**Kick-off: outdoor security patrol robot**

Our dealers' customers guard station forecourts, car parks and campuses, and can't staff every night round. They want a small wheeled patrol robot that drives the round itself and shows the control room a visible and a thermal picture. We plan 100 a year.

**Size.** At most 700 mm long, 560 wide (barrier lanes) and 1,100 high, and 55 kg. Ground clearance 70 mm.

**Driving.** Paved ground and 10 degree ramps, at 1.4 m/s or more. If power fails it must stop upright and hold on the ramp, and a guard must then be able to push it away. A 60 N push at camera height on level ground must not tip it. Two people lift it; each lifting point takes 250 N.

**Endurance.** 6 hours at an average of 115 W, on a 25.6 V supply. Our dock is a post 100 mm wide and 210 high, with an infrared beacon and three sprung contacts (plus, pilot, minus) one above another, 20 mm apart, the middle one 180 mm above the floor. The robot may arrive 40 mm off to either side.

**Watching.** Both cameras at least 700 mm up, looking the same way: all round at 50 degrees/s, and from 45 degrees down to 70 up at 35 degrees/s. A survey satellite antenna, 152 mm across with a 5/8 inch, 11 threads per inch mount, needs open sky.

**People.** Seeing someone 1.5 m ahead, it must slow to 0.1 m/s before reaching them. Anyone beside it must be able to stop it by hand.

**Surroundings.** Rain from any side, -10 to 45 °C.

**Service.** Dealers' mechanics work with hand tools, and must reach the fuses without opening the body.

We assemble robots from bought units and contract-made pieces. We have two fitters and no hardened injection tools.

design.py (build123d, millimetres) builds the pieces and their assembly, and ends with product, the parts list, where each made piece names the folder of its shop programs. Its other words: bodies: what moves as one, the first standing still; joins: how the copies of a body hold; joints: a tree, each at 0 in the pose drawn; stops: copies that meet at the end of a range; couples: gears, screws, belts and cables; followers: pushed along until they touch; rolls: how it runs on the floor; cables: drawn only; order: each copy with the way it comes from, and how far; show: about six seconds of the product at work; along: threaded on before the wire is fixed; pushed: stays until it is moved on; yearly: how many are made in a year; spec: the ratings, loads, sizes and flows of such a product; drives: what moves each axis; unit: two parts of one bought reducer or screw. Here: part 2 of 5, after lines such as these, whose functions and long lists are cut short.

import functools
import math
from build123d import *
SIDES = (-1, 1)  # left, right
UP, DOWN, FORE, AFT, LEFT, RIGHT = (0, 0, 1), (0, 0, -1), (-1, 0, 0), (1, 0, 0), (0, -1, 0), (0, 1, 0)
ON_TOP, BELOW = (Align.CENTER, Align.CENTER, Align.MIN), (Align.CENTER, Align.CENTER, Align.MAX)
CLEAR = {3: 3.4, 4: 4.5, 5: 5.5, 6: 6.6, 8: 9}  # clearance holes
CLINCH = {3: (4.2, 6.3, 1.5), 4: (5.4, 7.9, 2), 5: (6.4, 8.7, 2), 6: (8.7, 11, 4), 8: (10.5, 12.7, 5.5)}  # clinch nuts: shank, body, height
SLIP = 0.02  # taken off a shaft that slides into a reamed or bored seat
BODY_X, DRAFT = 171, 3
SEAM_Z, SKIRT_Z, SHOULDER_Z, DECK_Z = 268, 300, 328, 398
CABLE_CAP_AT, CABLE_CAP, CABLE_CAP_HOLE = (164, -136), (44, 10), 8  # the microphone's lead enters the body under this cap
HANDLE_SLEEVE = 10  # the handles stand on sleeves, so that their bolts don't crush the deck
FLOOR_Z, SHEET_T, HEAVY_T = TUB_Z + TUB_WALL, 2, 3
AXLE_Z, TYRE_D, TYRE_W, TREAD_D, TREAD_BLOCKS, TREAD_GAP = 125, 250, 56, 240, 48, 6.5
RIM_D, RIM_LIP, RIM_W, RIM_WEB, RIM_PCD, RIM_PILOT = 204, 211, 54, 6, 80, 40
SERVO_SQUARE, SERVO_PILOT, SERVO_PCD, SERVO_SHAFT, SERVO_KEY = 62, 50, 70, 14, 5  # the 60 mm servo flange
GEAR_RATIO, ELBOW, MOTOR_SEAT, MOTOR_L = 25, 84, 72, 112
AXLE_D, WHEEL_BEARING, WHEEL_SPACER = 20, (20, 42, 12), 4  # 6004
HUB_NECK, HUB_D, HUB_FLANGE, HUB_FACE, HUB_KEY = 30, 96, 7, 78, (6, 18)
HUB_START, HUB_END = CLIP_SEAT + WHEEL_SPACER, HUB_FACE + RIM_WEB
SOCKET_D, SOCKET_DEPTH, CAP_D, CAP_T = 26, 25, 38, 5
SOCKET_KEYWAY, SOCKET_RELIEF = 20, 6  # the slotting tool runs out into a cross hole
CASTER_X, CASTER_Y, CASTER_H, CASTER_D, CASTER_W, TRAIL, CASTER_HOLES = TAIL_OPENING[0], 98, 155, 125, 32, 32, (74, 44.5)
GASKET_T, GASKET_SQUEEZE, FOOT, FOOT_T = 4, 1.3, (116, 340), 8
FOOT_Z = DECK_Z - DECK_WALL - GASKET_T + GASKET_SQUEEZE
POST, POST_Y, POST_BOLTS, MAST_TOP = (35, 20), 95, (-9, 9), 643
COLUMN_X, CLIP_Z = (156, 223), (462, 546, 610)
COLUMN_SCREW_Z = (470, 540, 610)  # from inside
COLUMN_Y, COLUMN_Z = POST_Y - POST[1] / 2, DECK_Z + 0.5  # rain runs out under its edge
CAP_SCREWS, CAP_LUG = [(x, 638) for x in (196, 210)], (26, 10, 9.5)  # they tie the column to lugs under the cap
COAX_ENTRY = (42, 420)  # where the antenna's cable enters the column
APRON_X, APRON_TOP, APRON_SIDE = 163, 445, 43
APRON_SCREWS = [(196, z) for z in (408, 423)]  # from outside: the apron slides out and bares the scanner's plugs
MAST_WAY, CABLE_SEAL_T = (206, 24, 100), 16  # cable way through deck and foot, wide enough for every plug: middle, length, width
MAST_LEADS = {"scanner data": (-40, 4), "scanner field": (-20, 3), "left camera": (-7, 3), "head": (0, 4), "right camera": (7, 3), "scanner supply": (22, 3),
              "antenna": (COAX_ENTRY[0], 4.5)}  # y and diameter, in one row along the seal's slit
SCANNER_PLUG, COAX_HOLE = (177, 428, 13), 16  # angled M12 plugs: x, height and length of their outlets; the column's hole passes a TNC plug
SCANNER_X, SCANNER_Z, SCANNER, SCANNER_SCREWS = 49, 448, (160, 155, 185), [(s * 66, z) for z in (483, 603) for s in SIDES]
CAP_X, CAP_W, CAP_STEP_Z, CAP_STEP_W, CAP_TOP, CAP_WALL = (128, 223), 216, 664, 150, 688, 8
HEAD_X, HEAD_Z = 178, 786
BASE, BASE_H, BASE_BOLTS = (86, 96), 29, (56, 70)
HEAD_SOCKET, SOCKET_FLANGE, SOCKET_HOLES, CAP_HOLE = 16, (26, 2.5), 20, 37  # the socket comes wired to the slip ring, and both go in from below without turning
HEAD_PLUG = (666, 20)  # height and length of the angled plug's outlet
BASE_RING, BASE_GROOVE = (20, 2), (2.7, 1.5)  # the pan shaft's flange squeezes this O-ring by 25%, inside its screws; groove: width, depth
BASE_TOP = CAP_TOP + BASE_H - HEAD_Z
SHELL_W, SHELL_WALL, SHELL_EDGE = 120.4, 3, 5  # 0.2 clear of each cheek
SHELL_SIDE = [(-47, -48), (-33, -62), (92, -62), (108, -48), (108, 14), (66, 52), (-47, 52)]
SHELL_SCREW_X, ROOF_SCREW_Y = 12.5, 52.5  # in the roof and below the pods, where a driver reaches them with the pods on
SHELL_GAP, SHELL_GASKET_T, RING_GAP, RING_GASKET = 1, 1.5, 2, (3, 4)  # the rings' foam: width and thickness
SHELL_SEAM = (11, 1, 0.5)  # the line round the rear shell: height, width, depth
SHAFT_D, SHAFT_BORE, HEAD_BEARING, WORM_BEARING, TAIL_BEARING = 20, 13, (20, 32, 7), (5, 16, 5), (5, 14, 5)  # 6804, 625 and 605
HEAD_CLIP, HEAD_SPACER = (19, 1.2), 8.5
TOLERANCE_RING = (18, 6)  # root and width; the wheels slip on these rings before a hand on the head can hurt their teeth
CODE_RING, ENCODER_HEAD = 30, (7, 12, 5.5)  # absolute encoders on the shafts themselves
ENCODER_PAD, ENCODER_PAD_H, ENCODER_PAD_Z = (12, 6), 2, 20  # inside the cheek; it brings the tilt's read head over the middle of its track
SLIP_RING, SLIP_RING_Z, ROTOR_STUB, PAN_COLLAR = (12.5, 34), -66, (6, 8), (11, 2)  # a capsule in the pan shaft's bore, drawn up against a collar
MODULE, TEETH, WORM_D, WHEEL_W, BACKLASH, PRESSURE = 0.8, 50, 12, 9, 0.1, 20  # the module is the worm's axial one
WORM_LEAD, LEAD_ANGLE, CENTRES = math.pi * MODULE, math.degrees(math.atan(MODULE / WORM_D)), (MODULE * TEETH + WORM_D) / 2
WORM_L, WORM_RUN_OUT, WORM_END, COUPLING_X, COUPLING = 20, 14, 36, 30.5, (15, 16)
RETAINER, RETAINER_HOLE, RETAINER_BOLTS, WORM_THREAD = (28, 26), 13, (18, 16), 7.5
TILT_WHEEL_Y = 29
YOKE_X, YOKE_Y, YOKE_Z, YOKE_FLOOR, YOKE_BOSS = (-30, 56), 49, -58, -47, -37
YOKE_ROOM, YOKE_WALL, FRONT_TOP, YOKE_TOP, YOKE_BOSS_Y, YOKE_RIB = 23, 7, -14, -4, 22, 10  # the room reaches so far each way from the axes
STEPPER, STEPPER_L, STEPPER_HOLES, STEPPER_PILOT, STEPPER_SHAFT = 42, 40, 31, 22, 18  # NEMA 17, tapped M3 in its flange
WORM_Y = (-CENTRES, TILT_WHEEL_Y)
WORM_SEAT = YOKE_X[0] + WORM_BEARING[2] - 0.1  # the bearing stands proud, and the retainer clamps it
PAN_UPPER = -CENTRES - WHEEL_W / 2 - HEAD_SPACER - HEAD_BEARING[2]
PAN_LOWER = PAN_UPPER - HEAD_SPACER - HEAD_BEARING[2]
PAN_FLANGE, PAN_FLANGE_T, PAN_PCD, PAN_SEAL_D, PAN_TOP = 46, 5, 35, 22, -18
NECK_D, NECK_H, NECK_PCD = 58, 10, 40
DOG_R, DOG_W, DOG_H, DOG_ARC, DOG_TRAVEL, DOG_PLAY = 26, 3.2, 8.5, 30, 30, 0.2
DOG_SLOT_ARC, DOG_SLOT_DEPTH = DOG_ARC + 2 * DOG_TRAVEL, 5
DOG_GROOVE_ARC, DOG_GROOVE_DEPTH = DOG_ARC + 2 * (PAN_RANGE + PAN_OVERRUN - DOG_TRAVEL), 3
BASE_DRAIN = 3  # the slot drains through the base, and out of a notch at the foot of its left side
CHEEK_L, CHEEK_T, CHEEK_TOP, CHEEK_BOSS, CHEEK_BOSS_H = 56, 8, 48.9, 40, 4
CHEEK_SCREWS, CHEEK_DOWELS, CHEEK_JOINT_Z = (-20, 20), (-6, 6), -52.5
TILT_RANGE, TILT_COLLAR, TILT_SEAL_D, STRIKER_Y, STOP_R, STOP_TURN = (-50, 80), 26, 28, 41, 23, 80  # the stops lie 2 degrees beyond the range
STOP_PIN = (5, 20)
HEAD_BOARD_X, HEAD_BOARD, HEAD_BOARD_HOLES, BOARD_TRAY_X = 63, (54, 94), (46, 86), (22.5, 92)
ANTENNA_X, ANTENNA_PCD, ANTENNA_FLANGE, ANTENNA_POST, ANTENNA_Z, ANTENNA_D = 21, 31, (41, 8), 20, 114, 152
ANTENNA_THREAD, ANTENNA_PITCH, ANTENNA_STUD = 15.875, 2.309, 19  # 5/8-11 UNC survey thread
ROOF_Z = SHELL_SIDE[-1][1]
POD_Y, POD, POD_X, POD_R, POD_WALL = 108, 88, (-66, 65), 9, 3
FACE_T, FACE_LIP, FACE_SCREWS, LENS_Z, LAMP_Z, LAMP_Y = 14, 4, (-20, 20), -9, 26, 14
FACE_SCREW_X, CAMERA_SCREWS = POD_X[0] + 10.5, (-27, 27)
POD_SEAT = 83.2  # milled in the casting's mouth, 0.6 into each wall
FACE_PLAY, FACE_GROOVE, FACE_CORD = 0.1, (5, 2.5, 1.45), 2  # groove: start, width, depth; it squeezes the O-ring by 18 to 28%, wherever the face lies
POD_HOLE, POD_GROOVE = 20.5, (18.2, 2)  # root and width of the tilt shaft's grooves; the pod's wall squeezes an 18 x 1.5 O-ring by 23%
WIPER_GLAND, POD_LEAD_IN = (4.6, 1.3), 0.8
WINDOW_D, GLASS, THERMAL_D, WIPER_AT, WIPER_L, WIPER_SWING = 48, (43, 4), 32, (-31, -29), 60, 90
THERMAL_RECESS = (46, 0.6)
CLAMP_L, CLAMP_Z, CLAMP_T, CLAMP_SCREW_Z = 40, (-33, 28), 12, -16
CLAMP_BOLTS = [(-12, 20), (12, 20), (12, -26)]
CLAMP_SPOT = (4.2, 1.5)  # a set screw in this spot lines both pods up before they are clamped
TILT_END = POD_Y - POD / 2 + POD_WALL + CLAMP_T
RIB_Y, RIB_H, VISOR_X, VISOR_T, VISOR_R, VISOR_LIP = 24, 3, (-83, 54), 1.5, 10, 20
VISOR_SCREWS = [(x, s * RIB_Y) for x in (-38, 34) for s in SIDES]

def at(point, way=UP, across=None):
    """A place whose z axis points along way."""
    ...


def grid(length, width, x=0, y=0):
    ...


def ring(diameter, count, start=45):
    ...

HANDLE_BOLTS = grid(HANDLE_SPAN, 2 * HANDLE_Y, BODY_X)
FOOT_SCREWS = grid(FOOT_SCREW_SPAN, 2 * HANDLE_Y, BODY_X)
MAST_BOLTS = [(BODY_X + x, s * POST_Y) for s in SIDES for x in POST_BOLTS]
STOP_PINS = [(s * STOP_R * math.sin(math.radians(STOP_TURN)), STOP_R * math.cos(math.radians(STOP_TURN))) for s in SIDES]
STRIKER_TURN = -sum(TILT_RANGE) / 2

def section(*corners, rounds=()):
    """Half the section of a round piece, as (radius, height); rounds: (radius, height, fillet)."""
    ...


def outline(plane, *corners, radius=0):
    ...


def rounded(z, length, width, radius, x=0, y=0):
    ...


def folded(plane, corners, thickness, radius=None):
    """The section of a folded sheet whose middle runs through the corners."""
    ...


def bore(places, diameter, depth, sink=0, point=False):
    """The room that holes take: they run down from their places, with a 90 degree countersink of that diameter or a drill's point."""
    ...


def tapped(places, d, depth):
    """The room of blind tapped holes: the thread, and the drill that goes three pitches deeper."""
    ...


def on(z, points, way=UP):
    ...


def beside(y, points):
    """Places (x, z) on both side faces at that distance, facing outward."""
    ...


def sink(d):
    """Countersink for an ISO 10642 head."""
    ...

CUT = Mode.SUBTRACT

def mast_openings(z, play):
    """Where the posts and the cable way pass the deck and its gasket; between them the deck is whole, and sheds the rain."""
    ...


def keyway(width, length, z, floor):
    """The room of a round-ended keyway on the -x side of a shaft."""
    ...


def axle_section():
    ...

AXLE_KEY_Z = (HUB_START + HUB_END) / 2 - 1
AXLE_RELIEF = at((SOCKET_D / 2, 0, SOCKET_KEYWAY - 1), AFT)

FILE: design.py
def make_axle():
    with BuildPart() as axle:
        revolve(axle_section(), Axis.Z)
        add(bore(on(-2, [(0, 0)], DOWN), SERVO_SHAFT, SOCKET_DEPTH, sink=SERVO_SHAFT + 1), mode=CUT)
        add(bore(on(-2, [(0, 0)], DOWN), SERVO_SHAFT - 0.2, SOCKET_DEPTH + 1, point=True), mode=CUT)
        with Locations((0, 0, -2)):  # DIN 6885 keyway for the gearbox's shaft
            Box(9.3, SERVO_KEY, SOCKET_KEYWAY + 1, align=(Align.MIN, Align.CENTER, Align.MIN), mode=CUT)
        add(bore([AXLE_RELIEF], SOCKET_RELIEF, SOCKET_D / 2), mode=CUT)
        add(keyway(*HUB_KEY, AXLE_KEY_Z, AXLE_D / 2 - 3.5), mode=CUT)
        add(bore(on(HUB_END - 1, [(0, 0)]), 6, 17), mode=CUT)
        add(bore(on(HUB_END - 1, [(0, 0)]), 5, 21, point=True), mode=CUT)
    return axle.part


def hub_section():
    r, pilot, back = AXLE_D / 2, RIM_PILOT / 2 - SLIP, HUB_FACE - HUB_FLANGE
    return section((r, HUB_START + 0.5), (r + 0.5, HUB_START), (HUB_NECK / 2 - 0.5, HUB_START), (HUB_NECK / 2, HUB_START + 1.5), (HUB_NECK / 2, back), (HUB_D / 2, back),
                   (HUB_D / 2, HUB_FACE), (pilot, HUB_FACE), (pilot, HUB_END - 0.5), (pilot - 0.5, HUB_END), (r, HUB_END))


def make_hub():
    with BuildPart() as hub:
        revolve(hub_section(), Axis.Z)
        Box(12.8, HUB_KEY[0], 4 * HUB_END, align=(Align.MAX, Align.CENTER, Align.CENTER), mode=CUT)  # DIN 6885
        add(bore(on(HUB_FACE, ring(RIM_PCD, 6, 0)), 5, HUB_FLANGE), mode=CUT)
    return hub.part


def cap_section():
    return section((CLEAR[6] / 2, 0), (CAP_D / 2, 0), (CAP_D / 2, CAP_T - 1.5), (CAP_D / 2 - 1.5, CAP_T), (sink(6) / 2, CAP_T), (CLEAR[6] / 2, CAP_T - (sink(6) - CLEAR[6]) / 2))


def make_axle_cap():
    with BuildPart() as cap:
        revolve(cap_section(), Axis.Z)
    return cap.part


SPACERS = {"Axle spacer": (20.1, 26, WHEEL_SPACER), "Housing spacer": (36, 41.9, WHEEL_SPACER), "Pan spacer": (20.1, 23, HEAD_SPACER), "Yoke spacer": (28, 31.9, HEAD_SPACER),
           "Window bezel": (GLASS[0] + 0.2, WINDOW_D - 0.1, 2), "Handle sleeve": (CLEAR[6], HANDLE_SLEEVE, DECK_Z - FOOT_Z)}


def spacer_section(name):
    inside, outside, length = SPACERS[name]
    return section((inside / 2, 0), (outside / 2, 0), (outside / 2, length), (inside / 2, length))


def make_spacer(name):
    with BuildPart() as spacer:
        revolve(spacer_section(name), Axis.Z)
    return spacer.part


def rim_section():
    r, w, pilot = RIM_D / 2, RIM_W / 2, RIM_PILOT / 2
    return section((pilot + 0.5, 0), (r - 7, 0), (r - 5, -w), (r - 1, -w), (r, 2 - w), (r, w - 3), (RIM_LIP / 2, w - 3), (RIM_LIP / 2, w), (r - 5, w), (r - 10, RIM_WEB),
                   (pilot, RIM_WEB), (pilot, 0.5), rounds=[(r - 7, 0, 5), (r - 10, RIM_WEB, 9), (r - 5, w, 2), (RIM_LIP / 2, w, 1.5)])


def make_rim():
    with BuildPart() as rim:
        revolve(rim_section(), Axis.Z)
        add(bore(on(RIM_WEB, ring(RIM_PCD, 6, 0)), CLEAR[5], RIM_WEB), mode=CUT)
    return rim.part


def make_tyre():
    r, w, bead, lip = TYRE_D / 2, TYRE_W / 2, RIM_D / 2, RIM_W / 2 - 3
    with BuildPart() as tyre:
        revolve(section((bead, 1 - w), (r - 12, -w), (r - 2, 1 - w), (r, 0), (r - 2, w - 1), (r - 12, w), (RIM_LIP / 2 + 0.5, w - 1), (RIM_LIP / 2 + 0.2, lip), (bead, lip),
                        rounds=[(r - 2, 1 - w, 6), (r - 2, w - 1, 6)]), Axis.Z)
        for s in SIDES:  # two rows of blocks, half a pitch apart
            with BuildSketch():
                with PolarLocations(TREAD_D / 2 + 5, TREAD_BLOCKS, 90 * s / TREAD_BLOCKS):
                    RectangleRounded(10, TREAD_GAP, 1.5)
            extrude(amount=s * TYRE_W, mode=CUT)
    return tyre.part


# Mast

def make_mast_foot():
    with BuildPart() as foot:
        extrude(rounded(0, *FOOT, 6, BODY_X), -FOOT_T)
        extrude(rounded(0, *MAST_WAY[1:], 8, MAST_WAY[0]), -FOOT_T, mode=CUT)
        extrude(rounded(0, 46, 130, 12, BODY_X - 20), -FOOT_T, mode=CUT)
        for d, points in ((CLEAR[6], [*MAST_BOLTS, *HANDLE_BOLTS]), (CABLE_CAP_HOLE, [CABLE_CAP_AT])):
            add(bore(on(0, points), d, FOOT_T), mode=CUT)
        add(bore(on(0, FOOT_SCREWS), CLEAR[6], FOOT_T, sink=sink(6)), mode=CUT)
    return foot.part


def make_deck_gasket():
    with BuildPart() as gasket:
        extrude(rounded(0, *FOOT, 6, BODY_X), GASKET_T)
        extrude(mast_openings(0, -0.5), GASKET_T, dir=UP, mode=CUT)  # hugs the posts
        add(bore(on(GASKET_T, [CABLE_CAP_AT]), CABLE_CAP_HOLE, GASKET_T), mode=CUT)
        add(bore(on(GASKET_T, HANDLE_BOLTS), HANDLE_SLEEVE - 0.4, GASKET_T), mode=CUT)  # hugs the sleeves
    return gasket.part


def make_cable_seal():
    """It is opened at its slit, laid round the leads once their plugs are through, and pushed into the cable way, which squeezes it shut; it stands higher than the deck."""
    first = min(y for y, _ in MAST_LEADS.values())
    with BuildPart() as seal:
        extrude(rounded(0, MAST_WAY[1] + 3.6, MAST_WAY[2] + 3.6, 9.8), CABLE_SEAL_T / 2, both=True)
        with Locations((0, first, 0)):
            Box(0.5, MAST_WAY[2], CABLE_SEAL_T, align=(Align.CENTER, Align.MIN, Align.CENTER), mode=CUT)
        for y, d in MAST_LEADS.values():
            add(bore([(0, y, CABLE_SEAL_T / 2)], d, CABLE_SEAL_T), mode=CUT)
    return seal.part


POST_SCREWS = [at((0, -POST[1] / 2, z - FOOT_Z), LEFT) for z in COLUMN_SCREW_Z]


def make_mast_post():
    height = MAST_TOP - FOOT_Z
    with BuildPart() as post:
        extrude(rounded(0, *POST, 2), height)
        ends = [*on(height, [(x, 0) for x in POST_BOLTS]), *on(0, [(x, 0) for x in POST_BOLTS], DOWN)]
        add(bore(ends, 6, 17), mode=CUT)
        add(bore(ends, 5, 21, point=True), mode=CUT)
        add(tapped(POST_SCREWS, 4, 9), mode=CUT)
    return post.part


def make_mast_column():
    x, y = COLUMN_X[1] - HEAVY_T / 2, COLUMN_Y - HEAVY_T / 2
    with BuildPart() as column:
        extrude(folded(Plane.XY.offset(COLUMN_Z), [(COLUMN_X[0], -y), (x, -y), (x, y), (COLUMN_X[0], y)], HEAVY_T), MAST_TOP - COLUMN_Z - 0.5, dir=UP)
        add(bore(beside(COLUMN_Y, [*((BODY_X, z) for z in COLUMN_SCREW_Z), *APRON_SCREWS]), CLEAR[4], HEAVY_T), mode=CUT)
        with BuildSketch(Plane.XZ):  # slots, open at the top, for the cap's screws
            with Locations([(u, z + 4) for u, z in CAP_SCREWS]):
                SlotCenterToCenter(8, CLEAR[4], rotation=90)
        extrude(amount=COLUMN_Y, both=True, mode=CUT)
        add(bore([at((COLUMN_X[1], y, z), AFT) for y, z in SCANNER_SCREWS], CLEAR[6], HEAVY_T), mode=CUT)
        add(bore([at((COLUMN_X[1], *COAX_ENTRY), AFT)], COAX_HOLE, HEAVY_T), mode=CUT)
    return column.part


def make_mast_apron():
    x, y, end = APRON_X + SHEET_T / 2, COLUMN_Y - HEAVY_T - SHEET_T / 2, APRON_X + APRON_SIDE
    with BuildPart() as apron:
        extrude(folded(Plane.XY.offset(COLUMN_Z), [(end, -y), (x, -y), (x, y), (end, y)], SHEET_T), APRON_TOP - COLUMN_Z, dir=UP)
        add(bore(beside(COLUMN_Y - HEAVY_T, APRON_SCREWS), CLINCH[4][0], SHEET_T), mode=CUT)
    return apron.part


def make_mast_cap():
    x, length = sum(CAP_X) / 2, CAP_X[1] - CAP_X[0]
    with BuildPart() as cap:
        extrude(rounded(MAST_TOP, length, CAP_W, 2, x), CAP_STEP_Z - MAST_TOP)
        extrude(rounded(MAST_TOP, length, CAP_STEP_W, 2, x), CAP_TOP - MAST_TOP)
        extrude(rounded(MAST_TOP, length - 10, CAP_STEP_W - 10, 9, x), CAP_TOP - CAP_WALL - MAST_TOP, mode=CUT)
        for s in SIDES:
            extrude(rounded(MAST_TOP, *CAP_LUG[:2], 2, (CAP_SCREWS[0][0] + CAP_SCREWS[1][0]) / 2, s * (COLUMN_Y - HEAVY_T - CAP_LUG[1] / 2)), -CAP_LUG[2])
        add(bore(beside(COLUMN_Y - HEAVY_T, CAP_SCREWS), 4, CAP_LUG[1]), mode=CUT)
        add(bore(on(CAP_STEP_Z, MAST_BOLTS), CLEAR[6], CAP_STEP_Z - MAST_TOP), mode=CUT)
        add(bore(on(CAP_STEP_Z, MAST_BOLTS), 11, 7), mode=CUT)
        add(bore(on(CAP_TOP, grid(*BASE_BOLTS, HEAD_X)), CLEAR[6], CAP_WALL), mode=CUT)
        add(bore(on(CAP_TOP, [(HEAD_X, 0)]), CAP_HOLE, CAP_WALL), mode=CUT)
    return cap.part



def dog_way(z, arc, width=DOG_W + 2 * DOG_PLAY):
    """A round-ended arc about the pan axis, with its middle at the rear; arc: between the middles of its ends."""
    with BuildSketch(Plane.XY.offset(z)) as way:
        with BuildLine(mode=Mode.PRIVATE) as middle:
            CenterArc((0, 0), DOG_R, -arc / 2, arc)
        SlotArc(middle.wire(), width)
    return way.sketch


def make_stop_dog():
    with BuildPart() as dog:
        extrude(dog_way(0, DOG_ARC, DOG_W), DOG_H, dir=UP)
    return dog.part


BASE_DRAIN_AT = ring(2 * DOG_R, 1, -DOG_SLOT_ARC / 2)[0]


def make_head_base():
    (x, y), foot = BASE_DRAIN_AT, BASE_TOP - BASE_H
    with BuildPart() as base:
        extrude(rounded(BASE_TOP, *BASE, 6), -BASE_H)
        chamfer(base.edges().group_by(Axis.Z)[-1], 1)
        add(bore(on(BASE_TOP, [(0, 0)]), PAN_FLANGE, PAN_FLANGE_T, sink=PAN_FLANGE + 1), mode=CUT)
        add(bore(on(BASE_TOP, [(0, 0)]), HEAD_SOCKET, BASE_H), mode=CUT)
        with BuildSketch(Plane.XY.offset(BASE_TOP - PAN_FLANGE_T)):
            Circle(BASE_RING[0] / 2 + BASE_GROOVE[0])
            Circle(BASE_RING[0] / 2, mode=CUT)
        extrude(amount=-BASE_GROOVE[1], mode=CUT)
        extrude(dog_way(BASE_TOP, DOG_SLOT_ARC), DOG_SLOT_DEPTH, dir=DOWN, mode=CUT)
        add(bore(on(BASE_TOP, [BASE_DRAIN_AT]), BASE_DRAIN, BASE_H), mode=CUT)
        with BuildSketch(Plane.XY.offset(foot)):
            SlotCenterPoint((x, y - BASE[1] / 2), (x, y), BASE_DRAIN + 1)
        extrude(amount=BASE_DRAIN, mode=CUT)
        add(tapped(on(foot, grid(SOCKET_HOLES, SOCKET_HOLES), DOWN), 3, 7), mode=CUT)
        add(tapped(on(BASE_TOP - PAN_FLANGE_T, ring(PAN_PCD, 4)), 4, 10), mode=CUT)
        add(tapped(on(foot, grid(*BASE_BOLTS), DOWN), 6, 14), mode=CUT)
    return base.part


def shaft_groove(z, root=HEAD_CLIP[0], width=1.3):
    """Corners of a groove that starts at z; without sizes, one for a DIN 471 circlip."""
    r = (SHAFT_D - SLIP) / 2
    return [(r, z), (root / 2, z), (root / 2, z + width), (r, z + width)]


RING_GROOVE = (TOLERANCE_RING[0], TOLERANCE_RING[1] + 0.2)
PAN_GROOVES = [(-CENTRES - RING_GROOVE[1] / 2, *RING_GROOVE), (WHEEL_W / 2 - CENTRES, HEAD_CLIP[0], 1.3)]
SLIP_RING_TOP = SLIP_RING_Z + SLIP_RING[1]


def pan_shaft_section():
    r, flange, foot = (SHAFT_D - SLIP) / 2, (PAN_FLANGE - SLIP) / 2, BASE_TOP - PAN_FLANGE_T
    way, collar = SHAFT_BORE / 2, PAN_COLLAR[0] / 2
    cone = 0.36 * (way - collar)  # as the drill leaves it
    return section((way, foot + 0.5), (way + 0.5, foot), (flange, foot), (flange, BASE_TOP), (PAN_SEAL_D / 2, BASE_TOP), (PAN_SEAL_D / 2, PAN_LOWER), (r, PAN_LOWER),
                   *(corner for groove in PAN_GROOVES for corner in shaft_groove(*groove)), (r, PAN_TOP - 0.5), (r - 0.5, PAN_TOP), (way + 1, PAN_TOP), (way, PAN_TOP - 1),
                   (way, SLIP_RING_TOP + PAN_COLLAR[1]), (collar, SLIP_RING_TOP + PAN_COLLAR[1] - cone), (collar, SLIP_RING_TOP + cone), (way, SLIP_RING_TOP))


def make_pan_shaft():
    with BuildPart() as shaft:
        revolve(pan_shaft_section(), Axis.Z)
        add(bore(on(BASE_TOP, ring(PAN_PCD, 4)), CLEAR[4], PAN_FLANGE_T, sink=sink(4)), mode=CUT)
    return shaft.part


def neck_section():
    r, foot = HEAD_BEARING[1] / 2, YOKE_Z - NECK_H
    return section((15, foot), (NECK_D / 2 - 0.5, foot), (NECK_D / 2, foot + 0.5), (NECK_D / 2, YOKE_Z), (r + 0.5, YOKE_Z), (r, YOKE_Z - 0.5), (r, PAN_LOWER), (15, PAN_LOWER))


def make_neck_ring():
    with BuildPart() as neck:
        revolve(neck_section(), Axis.Z)
        add(bore(on(YOKE_Z - NECK_H, ring(NECK_PCD, 4), DOWN), CLEAR[3], NECK_H, sink=sink(3)), mode=CUT)
        extrude(dog_way(YOKE_Z - NECK_H, DOG_GROOVE_ARC), DOG_GROOVE_DEPTH, dir=UP, mode=CUT)
    return neck.part


STEPPER_SCREWS = [p for y in WORM_Y for p in grid(STEPPER_HOLES, STEPPER_HOLES, y, -CENTRES)]
RETAINER_SCREWS = [at((YOKE_X[0], *p), FORE) for y in WORM_Y for p in grid(*RETAINER_BOLTS, y, -CENTRES)]
TRAY_BOLTS = [(YOKE_ROOM + YOKE_WALL / 2 + 0.5, y) for y in WORM_Y]
RIB_MIDDLE = sum(WORM_Y) / 2
MOTOR_PLATE_SCREWS = [(-35, CHEEK_JOINT_Z), (35, CHEEK_JOINT_Z), (RIB_MIDDLE, -14)]
ARM_SCREW = (YOKE_X[0] + YOKE_WALL / 2, 0)


def make_yoke():
    """Each worm lies in a bearing in either wall; both seats are cut in line from the front."""
    back, rib = YOKE_ROOM + YOKE_WALL, YOKE_X[1] - YOKE_ROOM
    with BuildPart() as yoke:
        extrude(rounded(YOKE_Z, YOKE_WALL, 2 * YOKE_Y, 0, YOKE_X[0] + YOKE_WALL / 2), FRONT_TOP - YOKE_Z)
        extrude(rounded(YOKE_Z, rib, 2 * YOKE_Y, 0, YOKE_ROOM + rib / 2), YOKE_TOP - YOKE_Z)
        extrude(rounded(YOKE_Z, 2 * YOKE_ROOM, 2 * YOKE_Y, 0), YOKE_BOSS - YOKE_Z)
        for s in SIDES:
            extrude(rounded(YOKE_FLOOR, 2 * YOKE_ROOM, 60, 8.5, 0, s * (YOKE_BOSS_Y + 30)), YOKE_BOSS - YOKE_FLOOR, mode=CUT)
            extrude(rounded(YOKE_FLOOR, 60, 80, 8.5, back + 30, RIB_MIDDLE + s * (YOKE_RIB / 2 + 40)), YOKE_TOP - YOKE_FLOOR, mode=CUT)  # room for a coupling
        add(bore(on(YOKE_Z, [(0, 0)], DOWN), HEAD_BEARING[1], PAN_UPPER + HEAD_BEARING[2] - YOKE_Z, sink=HEAD_BEARING[1] + 1), mode=CUT)
        add(bore(on(YOKE_BOSS, [(0, 0)]), 27, 5), mode=CUT)
        add(tapped(on(YOKE_Z, ring(NECK_PCD, 4), DOWN), 3, 8), mode=CUT)
        worms = [at((YOKE_X[0], y, -CENTRES), FORE) for y in WORM_Y]
        add(bore(worms, TAIL_BEARING[1], back - YOKE_X[0]), mode=CUT)
        add(bore(worms, WORM_BEARING[1], WORM_SEAT - YOKE_X[0], sink=WORM_BEARING[1] + 0.6), mode=CUT)
        add(bore(RETAINER_SCREWS, 3, YOKE_WALL), mode=CUT)
        add(tapped([at((YOKE_X[1], y, z), AFT) for y, z in MOTOR_PLATE_SCREWS], 4, 9), mode=CUT)
        add(tapped(beside(YOKE_Y, [(x, CHEEK_JOINT_Z) for x in CHEEK_SCREWS]), 4, 10), mode=CUT)
        add(bore(beside(YOKE_Y, [(x, CHEEK_JOINT_Z) for x in CHEEK_DOWELS]), 4, 9), mode=CUT)
        add(tapped([*on(YOKE_TOP, TRAY_BOLTS), *on(FRONT_TOP, [ARM_SCREW])], 3, 7), mode=CUT)
    return yoke.part


def make_motor_plate():
    """Both steppers are screwed to it by their flanges before it goes on the yoke; its x and y are the head's y and z."""
    with BuildPart() as plate:
        extrude(rounded(0, WORM_Y[1] - WORM_Y[0] + STEPPER + 2, YOKE_TOP - YOKE_Z, 3, RIB_MIDDLE, (YOKE_TOP + YOKE_Z) / 2), HEAVY_T)
        for d, points in ((STEPPER_PILOT + 0.3, [(y, -CENTRES) for y in WORM_Y]), (CLEAR[3], STEPPER_SCREWS), (CLEAR[4], MOTOR_PLATE_SCREWS)):
            add(bore(on(HEAVY_T, points), d, HEAVY_T), mode=CUT)
    return plate.part


def make_slip_ring_arm():
    """Turns the slip ring's rotor with the yoke; the rotor's leads are laid in through its slit."""
    foot, stub, low, top = SLIP_RING_TOP + PAN_COLLAR[1] + 0.5, SLIP_RING_TOP + ROTOR_STUB[1], PAN_TOP + 0.5, PAN_TOP + 2.5
    with BuildPart() as arm:
        extrude(outline(Plane.XZ, (0, low), (-YOKE_ROOM, low), (-YOKE_ROOM, FRONT_TOP), (YOKE_X[0], FRONT_TOP), (YOKE_X[0], FRONT_TOP + 2.5), (3 - YOKE_ROOM, FRONT_TOP + 2.5), (7 - YOKE_ROOM, top), (0, top)), 5, both=True)
        with Locations((0, 0, foot)):
            Cylinder(SHAFT_BORE / 2 - 0.5, top - foot, align=ON_TOP)
            Cylinder(ROTOR_STUB[0] / 2 + 0.1, top - foot, align=ON_TOP, mode=CUT)
            Box(3, SHAFT_BORE, top - foot, align=(Align.CENTER, Align.MIN, Align.MIN), mode=CUT)
        add(bore(on(top, [(0, 0)]), 9, top - stub), mode=CUT)
        add(bore(on(FRONT_TOP + 2.5, [ARM_SCREW]), CLEAR[3], 2.5), mode=CUT)
    return arm.part


def make_worm_retainer():
    """Clamps both worm bearings in the yoke, so that they take thrust either way; its x is the head's y."""
    with BuildPart() as plate:
        extrude(rounded(0, WORM_Y[1] - WORM_Y[0] + RETAINER[0], RETAINER[1], 3, sum(WORM_Y) / 2), HEAVY_T)
        add(bore(on(HEAVY_T, [(y, 0) for y in WORM_Y]), RETAINER_HOLE, HEAVY_T), mode=CUT)
        add(bore(on(HEAVY_T, [p for y in WORM_Y for p in grid(*RETAINER_BOLTS, y)]), CLEAR[3], HEAVY_T), mode=CUT)
    return plate.part


CHEEK_EDGE = [at((s * SHELL_SCREW_X, CHEEK_TOP, ROOF_SCREW_Y - YOKE_Y), RIGHT) for s in SIDES]
CHEEK_FOOT = [(s * SHELL_SCREW_X, CHEEK_JOINT_Z) for s in SIDES]


def make_cheek():
    with BuildPart() as cheek:
        extrude(rounded(0, CHEEK_L, CHEEK_TOP - YOKE_Z, 4, 0, (CHEEK_TOP + YOKE_Z) / 2), CHEEK_T)
        chamfer(cheek.edges().group_by(Axis.Z)[-1], 1.5)
        Cylinder(CHEEK_BOSS / 2, CHEEK_T + CHEEK_BOSS_H, align=ON_TOP)
        extrude(rounded(0, *ENCODER_PAD, 1, 0, ENCODER_PAD_Z), -ENCODER_PAD_H)
        add(bore(on(-ENCODER_PAD_H, [(0, 0)], DOWN), HEAD_BEARING[1], HEAD_BEARING[2] + ENCODER_PAD_H, sink=HEAD_BEARING[1] + 1 + 2 * ENCODER_PAD_H), mode=CUT)
        add(bore(on(0, [(0, 0)], DOWN), TILT_SEAL_D, CHEEK_T + CHEEK_BOSS_H), mode=CUT)
        add(bore(on(CHEEK_T, [(x, CHEEK_JOINT_Z) for x in CHEEK_SCREWS]), CLEAR[4], CHEEK_T, sink=sink(4)), mode=CUT)
        add(bore(on(CHEEK_T, [(x, CHEEK_JOINT_Z) for x in CHEEK_DOWELS]), 4, CHEEK_T), mode=CUT)
        add(bore(on(CHEEK_T, STOP_PINS), STOP_PIN[0], CHEEK_T), mode=CUT)
        add(bore(on(CHEEK_T, CHEEK_FOOT), 3, CHEEK_T), mode=CUT)
        add(tapped(CHEEK_EDGE, 3, 8), mode=CUT)
    return cheek.part


TILT_SHOULDER, POD_WALL_Y = TILT_WHEEL_Y + WHEEL_W / 2, POD_Y - (POD - POD_WALL) / 2 + 0.2
POD_GROOVES = [(s * POD_WALL_Y - POD_GROOVE[1] / 2, *POD_GROOVE) for s in SIDES]
TILT_GROOVES = [POD_GROOVES[0], *((z, HEAD_CLIP[0], 1.3) for z in (-YOKE_Y - 0.1, TILT_SHOULDER - WHEEL_W - 1.3)), (TILT_WHEEL_Y - RING_GROOVE[1] / 2, *RING_GROOVE)]

def tilt_shaft_section():
    r = (SHAFT_D - SLIP) / 2
    return section((SHAFT_BORE / 2, -TILT_END), (r - 0.7, -TILT_END), (r, 0.7 - TILT_END), *(corner for groove in TILT_GROOVES for corner in shaft_groove(*groove)), (r, TILT_SHOULDER),
                   (TILT_COLLAR / 2, TILT_SHOULDER), (TILT_COLLAR / 2, YOKE_Y - 2), (r + 1.5, YOKE_Y - 2), (r + 1.5, YOKE_Y), (r, YOKE_Y), *shaft_groove(*POD_GROOVES[1]),
                   (r, TILT_END - 0.7), (r - 0.7, TILT_END), (SHAFT_BORE / 2, TILT_END))


TILT_SPOTS = [at((0, SHAFT_D / 2, s * (TILT_END - CLAMP_T / 2)), RIGHT) for s in SIDES]
STRIKER = Rot(0, 0, STRIKER_TURN) * at((-TILT_COLLAR / 2, 0, STRIKER_Y), FORE)
TILT_WAY = (11, 30)


def make_tilt_shaft():
    with BuildPart() as shaft:
        revolve(tilt_shaft_section(), Axis.Z)
        add(bore(TILT_SPOTS, *CLAMP_SPOT, point=True), mode=CUT)
        add(keyway(*TILT_WAY, -4, 0), mode=CUT)  # the cameras' leads enter here; their flat board plugs pass it
        add(bore([STRIKER], STOP_PIN[0], 8), mode=CUT)
    return shaft.part


TAIL_SEAT = YOKE_ROOM + YOKE_WALL - TAIL_BEARING[2]  # this bearing floats in its wall


def worm_section():
    tip, root = WORM_D / 2 + MODULE, WORM_D / 2 - 1.25 * MODULE - 0.2
    r, face = WORM_BEARING[0] / 2, WORM_SEAT - WORM_BEARING[2]
    end, seat = face - WORM_THREAD, r - SLIP / 4
    return section((0, end), (r - 0.5, end), (r, end + 0.5), (r, face), (1.9, face), (1.9, face + 1.5), (seat, face + 1.5), (seat, WORM_SEAT),  # M5 for the bearing's nut
                   (4, WORM_SEAT), (4, -WORM_L / 2 - 1), (root, -WORM_L / 2 - 1), (tip, -WORM_L / 2), (tip, WORM_L / 2),
                   (root, WORM_L / 2), (root, WORM_RUN_OUT), (3.5, WORM_RUN_OUT), (3.5, TAIL_SEAT), (r + 0.003, TAIL_SEAT), (r + 0.003, COUPLING_X - 0.5), (seat, COUPLING_X),
                   (seat, WORM_END - 0.3), (r - 0.3, WORM_END), (0, WORM_END))


WORM_ROOT_GAP = WORM_LEAD / 2 - 2.5 * MODULE * math.tan(math.radians(PRESSURE))


def make_worm():
    root, top = WORM_D / 2 - 1.25 * MODULE, WORM_D / 2 + MODULE + 0.2
    mouth = WORM_ROOT_GAP / 2 + (top - root) * math.tan(math.radians(PRESSURE))
    with BuildPart() as turn:
        sweep(section((root, -WORM_ROOT_GAP / 2), (top, -mouth), (top, mouth), (root, WORM_ROOT_GAP / 2)), Edge.make_helix(WORM_LEAD, WORM_LEAD, WORM_D / 2), is_frenet=True)
    with BuildPart() as worm:
        revolve(worm_section(), Axis.Z)
        for k in range(-5, 5):
            add(turn.part.moved(Pos(0, 0, k * WORM_LEAD)), mode=CUT)
    return worm.part


def make_board_tray():
    with BuildPart() as tray:
        extrude(rounded(0, BOARD_TRAY_X[1] - BOARD_TRAY_X[0], 2 * YOKE_Y - 1, 4, sum(BOARD_TRAY_X) / 2), SHEET_T)
        add(bore(on(SHEET_T, TRAY_BOLTS), CLEAR[3], SHEET_T), mode=CUT)
        add(bore(on(SHEET_T, grid(*HEAD_BOARD_HOLES, HEAD_BOARD_X)), CLINCH[3][0], SHEET_T), mode=CUT)
    return tray.part


@functools.cache
def shell_body(wall=0):
    """The head's middle housing as one solid, or the room inside it."""
    with BuildPart() as body:
        with BuildSketch(Plane.XZ):
            Polygon(*SHELL_SIDE, align=None)
            if wall:
                offset(amount=-wall, kind=Kind.INTERSECTION)
        extrude(amount=SHELL_W / 2 - wall, both=True)
        fillet(body.edges(), SHELL_EDGE - wall)
    return body.part


def shell_seam():
    """The room of the shallow line round the rear shell."""
    z, width, depth = SHELL_SEAM
    with BuildPart() as seam:
        extrude(rounded(z, 100, 2 * SHELL_W, 0, CHEEK_L / 2 + 50), width / 2, both=True)
        add(shell_body(depth), mode=CUT)
    return seam.part


def shell_casting(side):
    """The front (-1) or rear (1) half as cast; they part in the plane of both axes."""
    with BuildPart() as shell:
        add(shell_body())
        add(shell_body(SHELL_WALL), mode=CUT)
        if side > 0:  # two ribs take the antenna post's screws
            with BuildSketch(Plane.YZ):
                with Locations([(y, ROOF_Z - SHELL_WALL) for _, y in ring(ANTENNA_PCD, 4)[1:3]]):
                    Trapezoid(12, 6, 70, rotation=180)
            extrude(amount=75)
            add(shell_body(), mode=Mode.INTERSECT)
            add(shell_seam(), mode=CUT)
        split(bisect_by=Plane((side * SHELL_GAP / 2, 0, 0), z_dir=(side, 0, 0)))
        add(bore([at((0, SHELL_W, 0), RIGHT)], CHEEK_BOSS + 2 * RING_GAP, 2 * SHELL_W), mode=CUT)
        add(bore(on(YOKE_Z, [(0, 0)]), NECK_D + 2 * RING_GAP, 10), mode=CUT)
    return shell.part


def shell_screws(side):
    return [*beside(SHELL_W / 2, [(side * SHELL_SCREW_X, CHEEK_JOINT_Z)]), *on(ROOF_Z, [(side * SHELL_SCREW_X, s * ROOF_SCREW_Y) for s in SIDES])]


def shell_joint():
    """The whole line on which the shells meet."""
    floor = SHELL_SIDE[1][1]
    with BuildPart() as joint:
        for wall, mode in ((0, Mode.ADD), (SHELL_WALL, CUT)):
            extrude(rounded(0, SHELL_W - 2 * wall, ROOF_Z - floor - 2 * wall, SHELL_EDGE - wall, 0, (ROOF_Z + floor) / 2), SHELL_GASKET_T, mode=mode)
    return joint.part


def make_shell_gasket():
    with BuildPart() as gasket:
        add(shell_joint())
        split(bisect_by=Plane((0, CHEEK_BOSS / 2 + RING_GAP, 0), z_dir=RIGHT))
    return gasket.part


def make_lower_shell_gasket():
    with BuildPart() as gasket:
        add(shell_joint())
        split(bisect_by=Plane((0, -CHEEK_BOSS / 2 - RING_GAP, 0), z_dir=LEFT))
        split(bisect_by=Plane.YZ.offset(NECK_D / 2 + RING_GAP))
    return gasket.part


def make_ring_gasket(seat):
    """Stuck round a cheek's boss or the neck; the shells close on it."""
    with BuildPart() as gasket:
        Cylinder(seat / 2 + RING_GASKET[0], RING_GASKET[1], align=ON_TOP)
        Cylinder(seat / 2, RING_GASKET[1], align=ON_TOP, mode=CUT)
    return gasket.part


def head_shell(side):
    with BuildPart() as shell:
        add(shell_casting(side))
        add(bore(shell_screws(side), CLEAR[3], SHELL_WALL, sink=sink(3)), mode=CUT)
        if side > 0:
            add(bore(on(ROOF_Z, [(ANTENNA_X + x, y) for x, y in ring(ANTENNA_PCD, 4)]), 4, 7), mode=CUT)
    return shell.part


def make_front_shell():
    return head_shell(-1)


def make_rear_shell():
    return head_shell(1)


def antenna_post_section():
    height, r, stud = ANTENNA_Z - ROOF_Z, ANTENNA_POST / 2, ANTENNA_THREAD / 2
    return section((0, 0), (ANTENNA_FLANGE[0] / 2, 0), (ANTENNA_FLANGE[0] / 2, ANTENNA_FLANGE[1]), (r, ANTENNA_FLANGE[1]), (r, height), (6.3, height), (6.3, height + 4),
                   (stud, height + 4), (stud, height + ANTENNA_STUD - 1.5), (stud - 1.5, height + ANTENNA_STUD), (0, height + ANTENNA_STUD))


def make_antenna_post():
    with BuildPart() as post:
        revolve(antenna_post_section(), Axis.Z)
        add(bore(on(ANTENNA_FLANGE[1], ring(ANTENNA_PCD, 4)), CLEAR[4], ANTENNA_FLANGE[1]), mode=CUT)
    return post.part


# Pods

@functools.cache
def pod_body(side, wall=0):
    """A pod as one solid, or the room inside it. The left pod's rim frames its face; the right pod's face covers its rim."""
    mouth = POD_X[0] + FACE_LIP * (side > 0)
    with BuildPart() as body:
        with BuildSketch(Plane.YZ.offset(mouth)):
            RectangleRounded(POD - 2 * wall, POD - 2 * wall, POD_R - wall)
        extrude(amount=POD_X[1] - wall - mouth)
        fillet(body.edges().group_by(Axis.X)[-1], 6 - wall)
        if not wall:  # ribs that carry the visor
            with BuildSketch(Plane.YZ.offset(mouth)):
                with Locations([(s * RIB_Y, POD / 2) for s in SIDES]):
                    Trapezoid(12, 2 * RIB_H, 65)
            extrude(amount=VISOR_X[1] - 8 - mouth)
    return body.part


def pod_holes(side):
    """Places of the shaft's hole, the clamp's screws, the face's screws and the visor's screws."""
    inner = lambda points: [at((x, -side * POD / 2, z), (0, -side, 0)) for x, z in points]
    return inner([(0, 0)]), inner(CLAMP_BOLTS), on(-POD / 2, [(FACE_SCREW_X, y) for y in FACE_SCREWS], DOWN) + on(POD / 2, [(FACE_SCREW_X, 0)]), on(POD / 2 + RIB_H, VISOR_SCREWS)


def pod_casting(side):
    with BuildPart() as shell:
        add(pod_body(side))
        add(pod_body(side, POD_WALL), mode=CUT)
    return shell.part


POD_SEAT_R = POD_R - (POD - POD_SEAT) / 2


def pod_seat_floor(side):
    """The left face stops on the seat's shoulder, the right face with its lip on the rim."""
    return POD_X[0] + FACE_T + 0.5 * (side > 0)


def pod_shell(side):
    shaft, clamp, face, visor = pod_holes(side)
    with BuildPart() as shell:
        add(pod_casting(side))
        with BuildSketch(Plane.YZ.offset(POD_X[0])):
            RectangleRounded(POD_SEAT, POD_SEAT, POD_SEAT_R)
        extrude(amount=pod_seat_floor(side) - POD_X[0], mode=CUT)
        chamfer(shell.faces().sort_by(Axis.X)[0].inner_wires()[0].edges(), POD_LEAD_IN)  # leads the face's O-ring in
        add(bore(shaft, POD_HOLE, POD_WALL, sink=POD_HOLE + 0.8), mode=CUT)
        add(bore(clamp, CLEAR[4], POD_WALL, sink=sink(4)), mode=CUT)
        add(bore(face, CLEAR[3], POD_WALL, sink=sink(3)), mode=CUT)
        add(bore(visor, 3, POD_WALL + RIB_H), mode=CUT)
    return shell.part


def make_left_pod():
    return pod_shell(-1)


def make_right_pod():
    return pod_shell(1)


def make_pod_clamp():
    with BuildPart() as clamp:
        extrude(rounded(-CLAMP_T / 2, CLAMP_L, CLAMP_Z[1] - CLAMP_Z[0], 3, 0, sum(CLAMP_Z) / 2), CLAMP_T)
        Cylinder(SHAFT_D / 2, CLAMP_T, mode=CUT)
        add(bore([at((-CLAMP_L / 2, 0, 0), FORE)], 4, CLAMP_L / 2), mode=CUT)
        Box(2, -CLAMP_Z[0], CLAMP_T, align=(Align.CENTER, Align.MAX, Align.CENTER), mode=CUT)
        add(bore(on(CLAMP_T / 2, CLAMP_BOLTS), 4, CLAMP_T), mode=CUT)
        pinch = [at((-CLAMP_L / 2, CLAMP_SCREW_Z, 0), FORE)]
        add(bore(pinch, CLEAR[5], CLAMP_L / 2), mode=CUT)
        add(bore(pinch, 5, CLAMP_L), mode=CUT)
    return clamp.part


FACE_PLUG = POD_SEAT - 2 * FACE_PLAY
FACE_BOLTS = [at((y, -FACE_PLUG / 2, POD_X[0] - FACE_SCREW_X), LEFT) for y in FACE_SCREWS] + [at((0, FACE_PLUG / 2, POD_X[0] - FACE_SCREW_X), RIGHT)]
WIPER_PIVOT = (-WIPER_AT[0], WIPER_AT[1])


def plug_outline(z, inset=0):
    return rounded(z, FACE_PLUG - 2 * inset, FACE_PLUG - 2 * inset, POD_SEAT_R - FACE_PLAY - inset)


def face_blank():
    """What both pod faces share; the front lies at z = 0."""
    with BuildPart() as face:
        extrude(plug_outline(0), -FACE_T)
        start, width, depth = FACE_GROOVE
        extrude(plug_outline(-start, -1) - plug_outline(-start, depth), -width, mode=CUT)
        add(tapped(FACE_BOLTS, 3, 7), mode=CUT)
        add(tapped(on(-FACE_T, [(u, LENS_Z) for u in CAMERA_SCREWS], DOWN), 3, 7), mode=CUT)
    return face.part


def make_camera_face():
    with BuildPart() as face:
        add(face_blank())
        add(bore(on(0, [(0, LENS_Z)]), WINDOW_D, 2), mode=CUT)
        add(bore(on(0, [(0, LENS_Z)]), GLASS[0] + 0.2, GLASS[1]), mode=CUT)  # the glass lies flush, so that the wiper's blade reaches it
        add(bore(on(0, [(0, LENS_Z)]), 38, FACE_T), mode=CUT)
        add(bore(on(0, [(s * LAMP_Y, LAMP_Z) for s in SIDES]), 14, FACE_T), mode=CUT)
        add(bore(on(-FACE_T, [WIPER_PIVOT], DOWN), 12, FACE_T - 3), mode=CUT)
        add(bore(on(-3, [WIPER_PIVOT], DOWN), *WIPER_GLAND), mode=CUT)
        add(bore(on(0, [WIPER_PIVOT]), CLEAR[3], FACE_T), mode=CUT)
    return face.part


def make_thermal_face():
    with BuildPart() as face:
        add(face_blank())
        extrude(rounded(0, POD, POD, POD_R), -FACE_LIP)
        chamfer(face.edges().group_by(Axis.Z)[-1], 1)
        add(bore(on(0, [(0, LENS_Z)]), *THERMAL_RECESS), mode=CUT)
        add(bore(on(0, [(0, LENS_Z)]), THERMAL_D + 0.4, 5, sink=THERMAL_D + 5), mode=CUT)
        add(bore(on(0, [(0, LENS_Z)]), 27, FACE_T), mode=CUT)
        add(bore(on(0, [(0, LAMP_Z)]), 7, FACE_T), mode=CUT)
    return face.part


def make_left_visor():
    top, lip = POD / 2 + RIB_H + VISOR_T / 2, -POD / 2 - RIB_H - VISOR_T / 2
    with BuildPart() as visor:
        extrude(folded(Plane.YZ.offset(VISOR_X[0]), [(POD / 2 - 4, top), (lip, top), (lip, VISOR_LIP)], VISOR_T, VISOR_R), VISOR_X[1] - VISOR_X[0], dir=AFT)
        fillet(visor.edges().filter_by(Axis.Y).group_by(Axis.Z)[0], 7)
        fillet(visor.edges().filter_by(Axis.Z).group_by(Axis.Y)[-1], 7)
        add(bore(on(top + VISOR_T / 2, VISOR_SCREWS), CLEAR[3], VISOR_T), mode=CUT)
    return visor.part


def make_right_visor():
    with BuildPart() as visor:
        add(mirror(make_left_visor(), Plane.XZ, mode=Mode.PRIVATE))
    return visor.part


# Standard parts

def turned(*corners, rounds=()):
    with BuildPart() as part:
        revolve(section(*corners, rounds=rounds), Axis.Z)
    return part.part


def sleeve(inside, outside, length):
    return turned((inside / 2, 0), (outside / 2, 0), (outside / 2, length), (inside / 2, length))


def pin(d, length):
    return turned((0, 0), (0.4 * d, 0), (d / 2, 0.1 * d), (d / 2, length - 0.1 * d), (0.4 * d, length), (0, length))


def stud(d, length):
    return turned((0, 0), (d / 2, 0), (d / 2, length - 0.6), (d / 2 - 0.6, length), (0, length))


def spring_pin(d, length):
    """ISO 8752, as it sits in its hole."""
    with BuildPart() as part:
        add(pin(d, length))
        Cylinder(0.3 * d, length, align=ON_TOP, mode=CUT)
        Box(d, 0.5, length, align=(Align.MIN, Align.CENTER, Align.MIN), mode=CUT)
    return part.part


def o_ring(inside, cord):
    with BuildPart() as part:
        Torus((inside + cord) / 2, cord / 2)
    return part.part


def make_face_ring():
    """An O-ring as it lies in a pod face's groove."""
    path = plug_outline(0, (FACE_GROOVE[2] - FACE_PLAY) / 2).wire()
    with BuildPart() as part:
        with BuildSketch(Plane(path @ 0, z_dir=path % 0)):
            Circle(FACE_CORD / 2)
        sweep(path=path)
    return part.part


@functools.cache
def screw(name):
    """A screw by its standard's name, such as ISO4762 M4x12."""
    standard, size = name.split(" M")
    d, length = map(int, size.split("x"))
    r, cap = d / 2, {3: 5.5, 4: 7, 5: 8.5, 6: 10, 8: 13}[d] / 2
    button = {3: 5.7, 4: 7.6, 5: 9.5, 6: 10.5, 8: 14}[d] / 2
    head = {"ISO4762": [(r, 0), (cap, 0), (cap, 0.9 * d), (cap - 0.1 * d, d), (0, d)], "ISO10642": [(r, -0.62 * d), (1.12 * d, 0), (0, 0)], "ISO4026": [(r, 0), (0, 0)],
            "ISO7380": [(r, 0), (button, 0), (button, 0.08 * d), (0.75 * button, 0.36 * d), (0.4 * d, 0.55 * d), (0, 0.55 * d)]}[standard]
    with BuildPart() as part:
        revolve(section((0, -length), (0.38 * d, -length), (r, 0.12 * d - length), *head), Axis.Z)
        with BuildSketch(Plane.XY.offset(head[-1][1])):
            RegularPolygon({"ISO4762": 0.46, "ISO4026": 0.28}.get(standard, 0.34) * d, 6)
        extrude(amount=-0.4 * d, mode=CUT)
    return part.part


def nut(d, flats, height, collar=0):
    with BuildPart() as part:
        with BuildSketch():
            RegularPolygon(flats / 2, 6, major_radius=False)
        extrude(amount=height)
        add(turned((0, 0), (flats / 2 - 0.05, 0), (flats, 0.4 * flats), (flats, height + flats), (0, height + flats)), mode=Mode.INTERSECT)
        if collar:
            Cylinder(0.47 * flats, height + collar, align=ON_TOP)
        Cylinder(d / 2, height + collar, align=ON_TOP, mode=CUT)
    return part.part


def clinch_nut(d):
    shank, body, height = CLINCH[d]
    return turned((d / 2, -0.9), (shank / 2, -0.9), (shank / 2, 0), (body / 2, 0), (body / 2, height), (d / 2, height))


def bearing_rings(size):
    inside, outside, width = size
    land = inside + 0.32 * (outside - inside)
    return sleeve(inside, land, width), sleeve(land + 0.5, outside, width)


def lip_seal(inside, outside, width):
    r, big = inside / 2 - 0.15, outside / 2
    return turned((r, 0.5), (r + 1, 0.5), (r + 1.2, width - 1), (big - 1.2, width - 1), (big - 1.2, 0), (big, 0), (big, width), (r + 0.4, width), (r, 1.5))


def circlip(inside, outside, thickness):
    with BuildPart() as clip:
        add(sleeve(inside, outside, thickness))
        Box(outside, 4, 3 * thickness, align=(Align.MIN, Align.CENTER, Align.CENTER), mode=CUT)
    return clip.part


def key(width, length):
    """DIN 6885 A, lying in a keyway on the -x side whose floor is at x = 0."""
    with BuildPart() as part:
        with BuildSketch(Plane((0, 0, 0), x_dir=UP, z_dir=FORE)):
            SlotOverall(length, width)
        extrude(amount=width)
    return part.part


# Bought units

def make_gearbox():
    """Right-angle planetary gearbox; its output face lies at z = 0 and its input points along y."""
    with BuildPart() as case:
        extrude(rounded(0, SERVO_SQUARE, SERVO_SQUARE, 5), -10)
        Cylinder(SERVO_PILOT / 2, 3, align=ON_TOP)
        Cylinder(29.5, ELBOW, align=BELOW)
        extrude(rounded(30 - ELBOW, 60, 60, 5), -60)
        with Locations(at((0, 0, -ELBOW), RIGHT)):
            Cylinder(28, MOTOR_SEAT, align=ON_TOP)
        extrude(GEAR_INPUT * rounded(0, 60, 60, 5), -20)
        add(bore(on(3, [(0, 0)]), 20, ELBOW + 13), mode=CUT)
        add(bore(on(-20, [(0, 0)]), 44, 14), mode=CUT)
        add(bore([GEAR_INPUT], 26, MOTOR_SEAT - 2), mode=CUT)
        add(bore([GEAR_INPUT * Pos(0, 0, -36)], 36, 8), mode=CUT)
        add(bore([GEAR_INPUT], SERVO_PILOT, 4), mode=CUT)
        add(bore([*on(0, ring(SERVO_PCD, 4)), *(GEAR_INPUT * p for p in on(0, ring(SERVO_PCD, 4)))], 5, 10), mode=CUT)
    return case.part


GEAR_INPUT = at((0, MOTOR_SEAT, -ELBOW), RIGHT)


def keyed_shaft(length, start, key_length):
    with BuildPart() as shaft:
        add(turned((0, 0), (SERVO_SHAFT / 2 - 0.005, 0), (SERVO_SHAFT / 2 - 0.005, length - 0.5), (SERVO_SHAFT / 2 - 0.5, length), (0, length)))
        with Locations((0, 0, start)):
            Box(9, SERVO_KEY, key_length, align=(Align.MIN, Align.CENTER, Align.MIN))
    return shaft.part


def make_gearbox_output():
    with BuildPart() as shaft:
        add(keyed_shaft(30, 8, 17))
        Cylinder(9.95, ELBOW + 9, align=BELOW)
        with Locations((0, 0, -27)):  # planet carrier
            Cylinder(21.9, 13.9)
    return shaft.part


def make_gearbox_input():
    with BuildPart() as shaft:
        add(turned((0, 10.5 - MOTOR_SEAT), (12.95, 10.5 - MOTOR_SEAT), (12.95, -6), (SERVO_SHAFT / 2, -6), (SERVO_SHAFT / 2, -31), (0, -31)))
        with Locations((0, 0, -40)):  # bearing collar
            Cylinder(17.9, 7.9)
        with Locations((0, 0, -6)):
            Box(9.3, SERVO_KEY, 24, align=(Align.MIN, Align.CENTER, Align.MAX), mode=CUT)
    return shaft.part


def make_servo():
    """Servo motor with brake and encoder; its flange lies at z = 0 and its shaft points along z."""
    with BuildPart() as motor:
        extrude(rounded(0, 60, 60, 5), -MOTOR_L + 16)
        with Locations(on(-7, ring(SERVO_PCD + 6, 4))):  # room for the flange screws
            Box(15, 15, MOTOR_L, align=BELOW, mode=CUT)
        Cylinder(25, MOTOR_L, align=BELOW)
        Cylinder(SERVO_PILOT / 2, 3, align=ON_TOP)
        with Locations((0, 34, -50), (0, 34, -84)):  # power and brake plug, encoder plug
            Box(22, 12, 18)
        add(bore(on(3, [(0, 0)]), SERVO_SHAFT + 0.1, 13), mode=CUT)
        add(bore(on(-10, [(0, 0)]), 30.1, 70), mode=CUT)
        add(bore(on(0, ring(SERVO_PCD, 4)), CLEAR[5], 7), mode=CUT)
    return motor.part


def make_servo_rotor():
    with BuildPart() as rotor:
        add(keyed_shaft(30, 9, 18))
        add(turned((0, 0), (6.995, 0), (6.995, -10.1), (15, -10.1), (15, -79.9), (0, -79.9)))
    return rotor.part


def make_worm_wheel():
    """A catalogue wheel whose teeth wrap round the worm; their flanks are lofted through three involute sections."""
    pitch = MODULE * TEETH / 2
    base, step = pitch * math.cos(math.radians(PRESSURE)), 2 * math.pi / TEETH
    involute = lambda r: math.tan(math.acos(base / r)) - math.acos(base / r)
    with BuildPart() as wheel:
        for z, throat in ((-WHEEL_W / 2, 1.4), (0, 0), (WHEEL_W / 2, 1.4)):
            root, tip, twist = pitch - 1.25 * MODULE + throat, pitch + MODULE + throat / 2, z * math.tan(math.radians(LEAD_ANGLE)) / pitch
            half = lambda r: ((WORM_LEAD / 2 - BACKLASH) / 2 + throat * math.tan(math.radians(PRESSURE))) / pitch + involute(pitch) - involute(r)
            spot = lambda r, a: (r * math.cos(a + twist), r * math.sin(a + twist))
            with BuildSketch(Plane.XY.offset(z)):
                with BuildLine():
                    for a in (step * k for k in range(TEETH)):
                        for s in SIDES:
                            ThreePointArc(*(spot(r, a + s * half(r)) for r in (root, (root + tip) / 2, tip)))
                        Line(spot(tip, a - half(tip)), spot(tip, a + half(tip)))
                        Line(spot(root, a + half(root)), spot(root, a + step - half(root)))
                make_face()
        loft()
        Cylinder(SHAFT_D / 2, WHEEL_W, mode=CUT)
    return wheel.part


COUPLING_SCREWS = [at((0, COUPLING[0] / 2, z), RIGHT) for z in (3, COUPLING[1] - 3)]


def make_coupling():
    """Oldham coupling: two hubs and the slider between them are drawn as one."""
    (d, length), r = COUPLING, WORM_BEARING[0] / 2
    with BuildPart() as coupling:
        revolve(section((r, 0), (d / 2, 0), (d / 2, 6), (d / 2 - 0.5, 6), (d / 2 - 0.5, length - 6), (d / 2, length - 6), (d / 2, length), (r, length)), Axis.Z)
        add(bore(COUPLING_SCREWS, 3, d / 2), mode=CUT)
    return coupling.part


def make_tolerance_ring():
    """A split band of 0.3 spring strip whose rims lie in the shaft's groove; its row of waves is drawn as one bead."""
    (root, width), strip = TOLERANCE_RING, 0.3
    r, crest = root / 2 - 0.02, SHAFT_D / 2 + 0.02 - strip
    inside = [(r, 0), (r, 1), (crest, 2), (crest, width - 2), (r, width - 1), (r, width)]
    with BuildPart() as band:
        revolve(section(*inside, *((u + strip, z) for u, z in reversed(inside))), Axis.Z)
        Box(SHAFT_D, 1.5, 3 * width, align=(Align.MIN, Align.CENTER, Align.CENTER), mode=CUT)
    return band.part


def make_slip_ring():
    d, length = SLIP_RING
    return turned((0, 0), (d / 2, 0), (d / 2, length), (ROTOR_STUB[0] / 2 + 0.02, length), (ROTOR_STUB[0] / 2 + 0.02, length - 3), (4.5, length - 3), (4.5, 3), (0, 3))


def make_slip_ring_rotor():
    (d, stub), length = ROTOR_STUB, SLIP_RING[1]
    return turned((0, 3.02), (4.48, 3.02), (4.48, length - 3.02), (d / 2, length - 3.02), (d / 2, length + stub), (0, length + stub))


def make_code_ring():
    """The magnetic track on its steel hub, which also serves as a spacer."""
    r, hub, track = SHAFT_D / 2, SPACERS["Pan spacer"][1] / 2, CODE_RING / 2
    return turned((r, 0), (hub, 0), (hub, 3), (track, 3), (track, 7), (hub, 7), (hub, HEAD_SPACER), (r, HEAD_SPACER))


def make_head_socket():
    side, thickness = SOCKET_FLANGE
    with BuildPart() as body:
        add(turned((0, -8), (HEAD_SOCKET / 2 - 0.1, -8), (HEAD_SOCKET / 2 - 0.1, 0), (7, 0), (7, 12), (0, 12)))
        extrude(rounded(0, side, side, 3), thickness)
        add(bore(on(thickness, grid(SOCKET_HOLES, SOCKET_HOLES)), CLEAR[3], thickness), mode=CUT)
    return body.part


def make_head_plug():
    outlet = CAP_TOP - HEAD_PLUG[0]
    with BuildPart() as plug:
        add(turned((7, 4), (9, 4), (9, outlet + 8), (0, outlet + 8), (0, 12.5), (7, 12.5)))
        with Locations(at((0, 0, outlet), AFT)):
            Cylinder(7, HEAD_PLUG[1], align=ON_TOP)
    return plug.part


def make_stepper():
    """NEMA 17 stepper; its flange lies at z = 0 and its shaft points along z."""
    with BuildPart() as motor:
        extrude(rounded(0, STEPPER, STEPPER, 4), -STEPPER_L)
        Cylinder(STEPPER_PILOT / 2, 2, align=ON_TOP)
        add(bore(on(2, [(0, 0)]), 5.1, 8), mode=CUT)
        add(bore(on(-6, [(0, 0)]), 22.1, 28), mode=CUT)
        add(bore(on(0, grid(STEPPER_HOLES, STEPPER_HOLES)), 3, 4.5), mode=CUT)
    return motor.part


def make_stepper_rotor():
    with BuildPart() as rotor:
        add(turned((0, STEPPER_SHAFT), (2.2, STEPPER_SHAFT), (2.495, STEPPER_SHAFT - 0.3), (2.495, -6.1), (11, -6.1), (11, -33.9), (0, -33.9)))
        with Locations((0, 2, 6)):  # flat for the set screw
            Box(6, 2, 15, align=(Align.CENTER, Align.MIN, Align.MIN), mode=CUT)
    return rotor.part


def make_caster_plate():
    """Its holes are opened out on receipt, and a clinch nut is pressed into each, past the fork's crown; the bolts come from above."""
    with BuildPart() as plate:
        extrude(rounded(CASTER_H, 93, 64, 7), -3)
        add(turned((0, CASTER_H - 3), (30, CASTER_H - 3), (31, CASTER_H - 10), (8, CASTER_H - 10), (8, CASTER_H - 20), (20, CASTER_H - 20), (20, CASTER_H - 24), (0, CASTER_H - 24)))
        add(bore(on(CASTER_H, grid(*CASTER_HOLES)), CLINCH[8][0], 3), mode=CUT)
    return plate.part


def make_caster_fork():
    axle, gap = CASTER_D / 2, CASTER_W / 2 + 4
    with BuildPart() as fork:
        add(turned((8.05, CASTER_H - 10.05), (33, CASTER_H - 10.05), (35, CASTER_H - 14), (35, CASTER_H - 19.95), (8.05, CASTER_H - 19.95)))
        for s in SIDES:
            leg = outline(Plane.XZ.offset(s * (gap + 1.5)), (-27, CASTER_H - 14), (-27, CASTER_H - 34), (TRAIL - 14, axle - 15), (TRAIL + 15, axle - 15), (TRAIL + 15, axle + 36), (24, CASTER_H - 14), radius=6)
            extrude(leg, 1.25, both=True)
        with Locations(at((TRAIL, 0, axle), RIGHT)):
            Cylinder(6, 2 * gap + 16)
        with BuildSketch(*(Plane(at((TRAIL, s * (gap + 2), axle), (0, s, 0))) for s in SIDES)):
            RegularPolygon(9, 6)
        extrude(amount=5.5)
    return fork.part
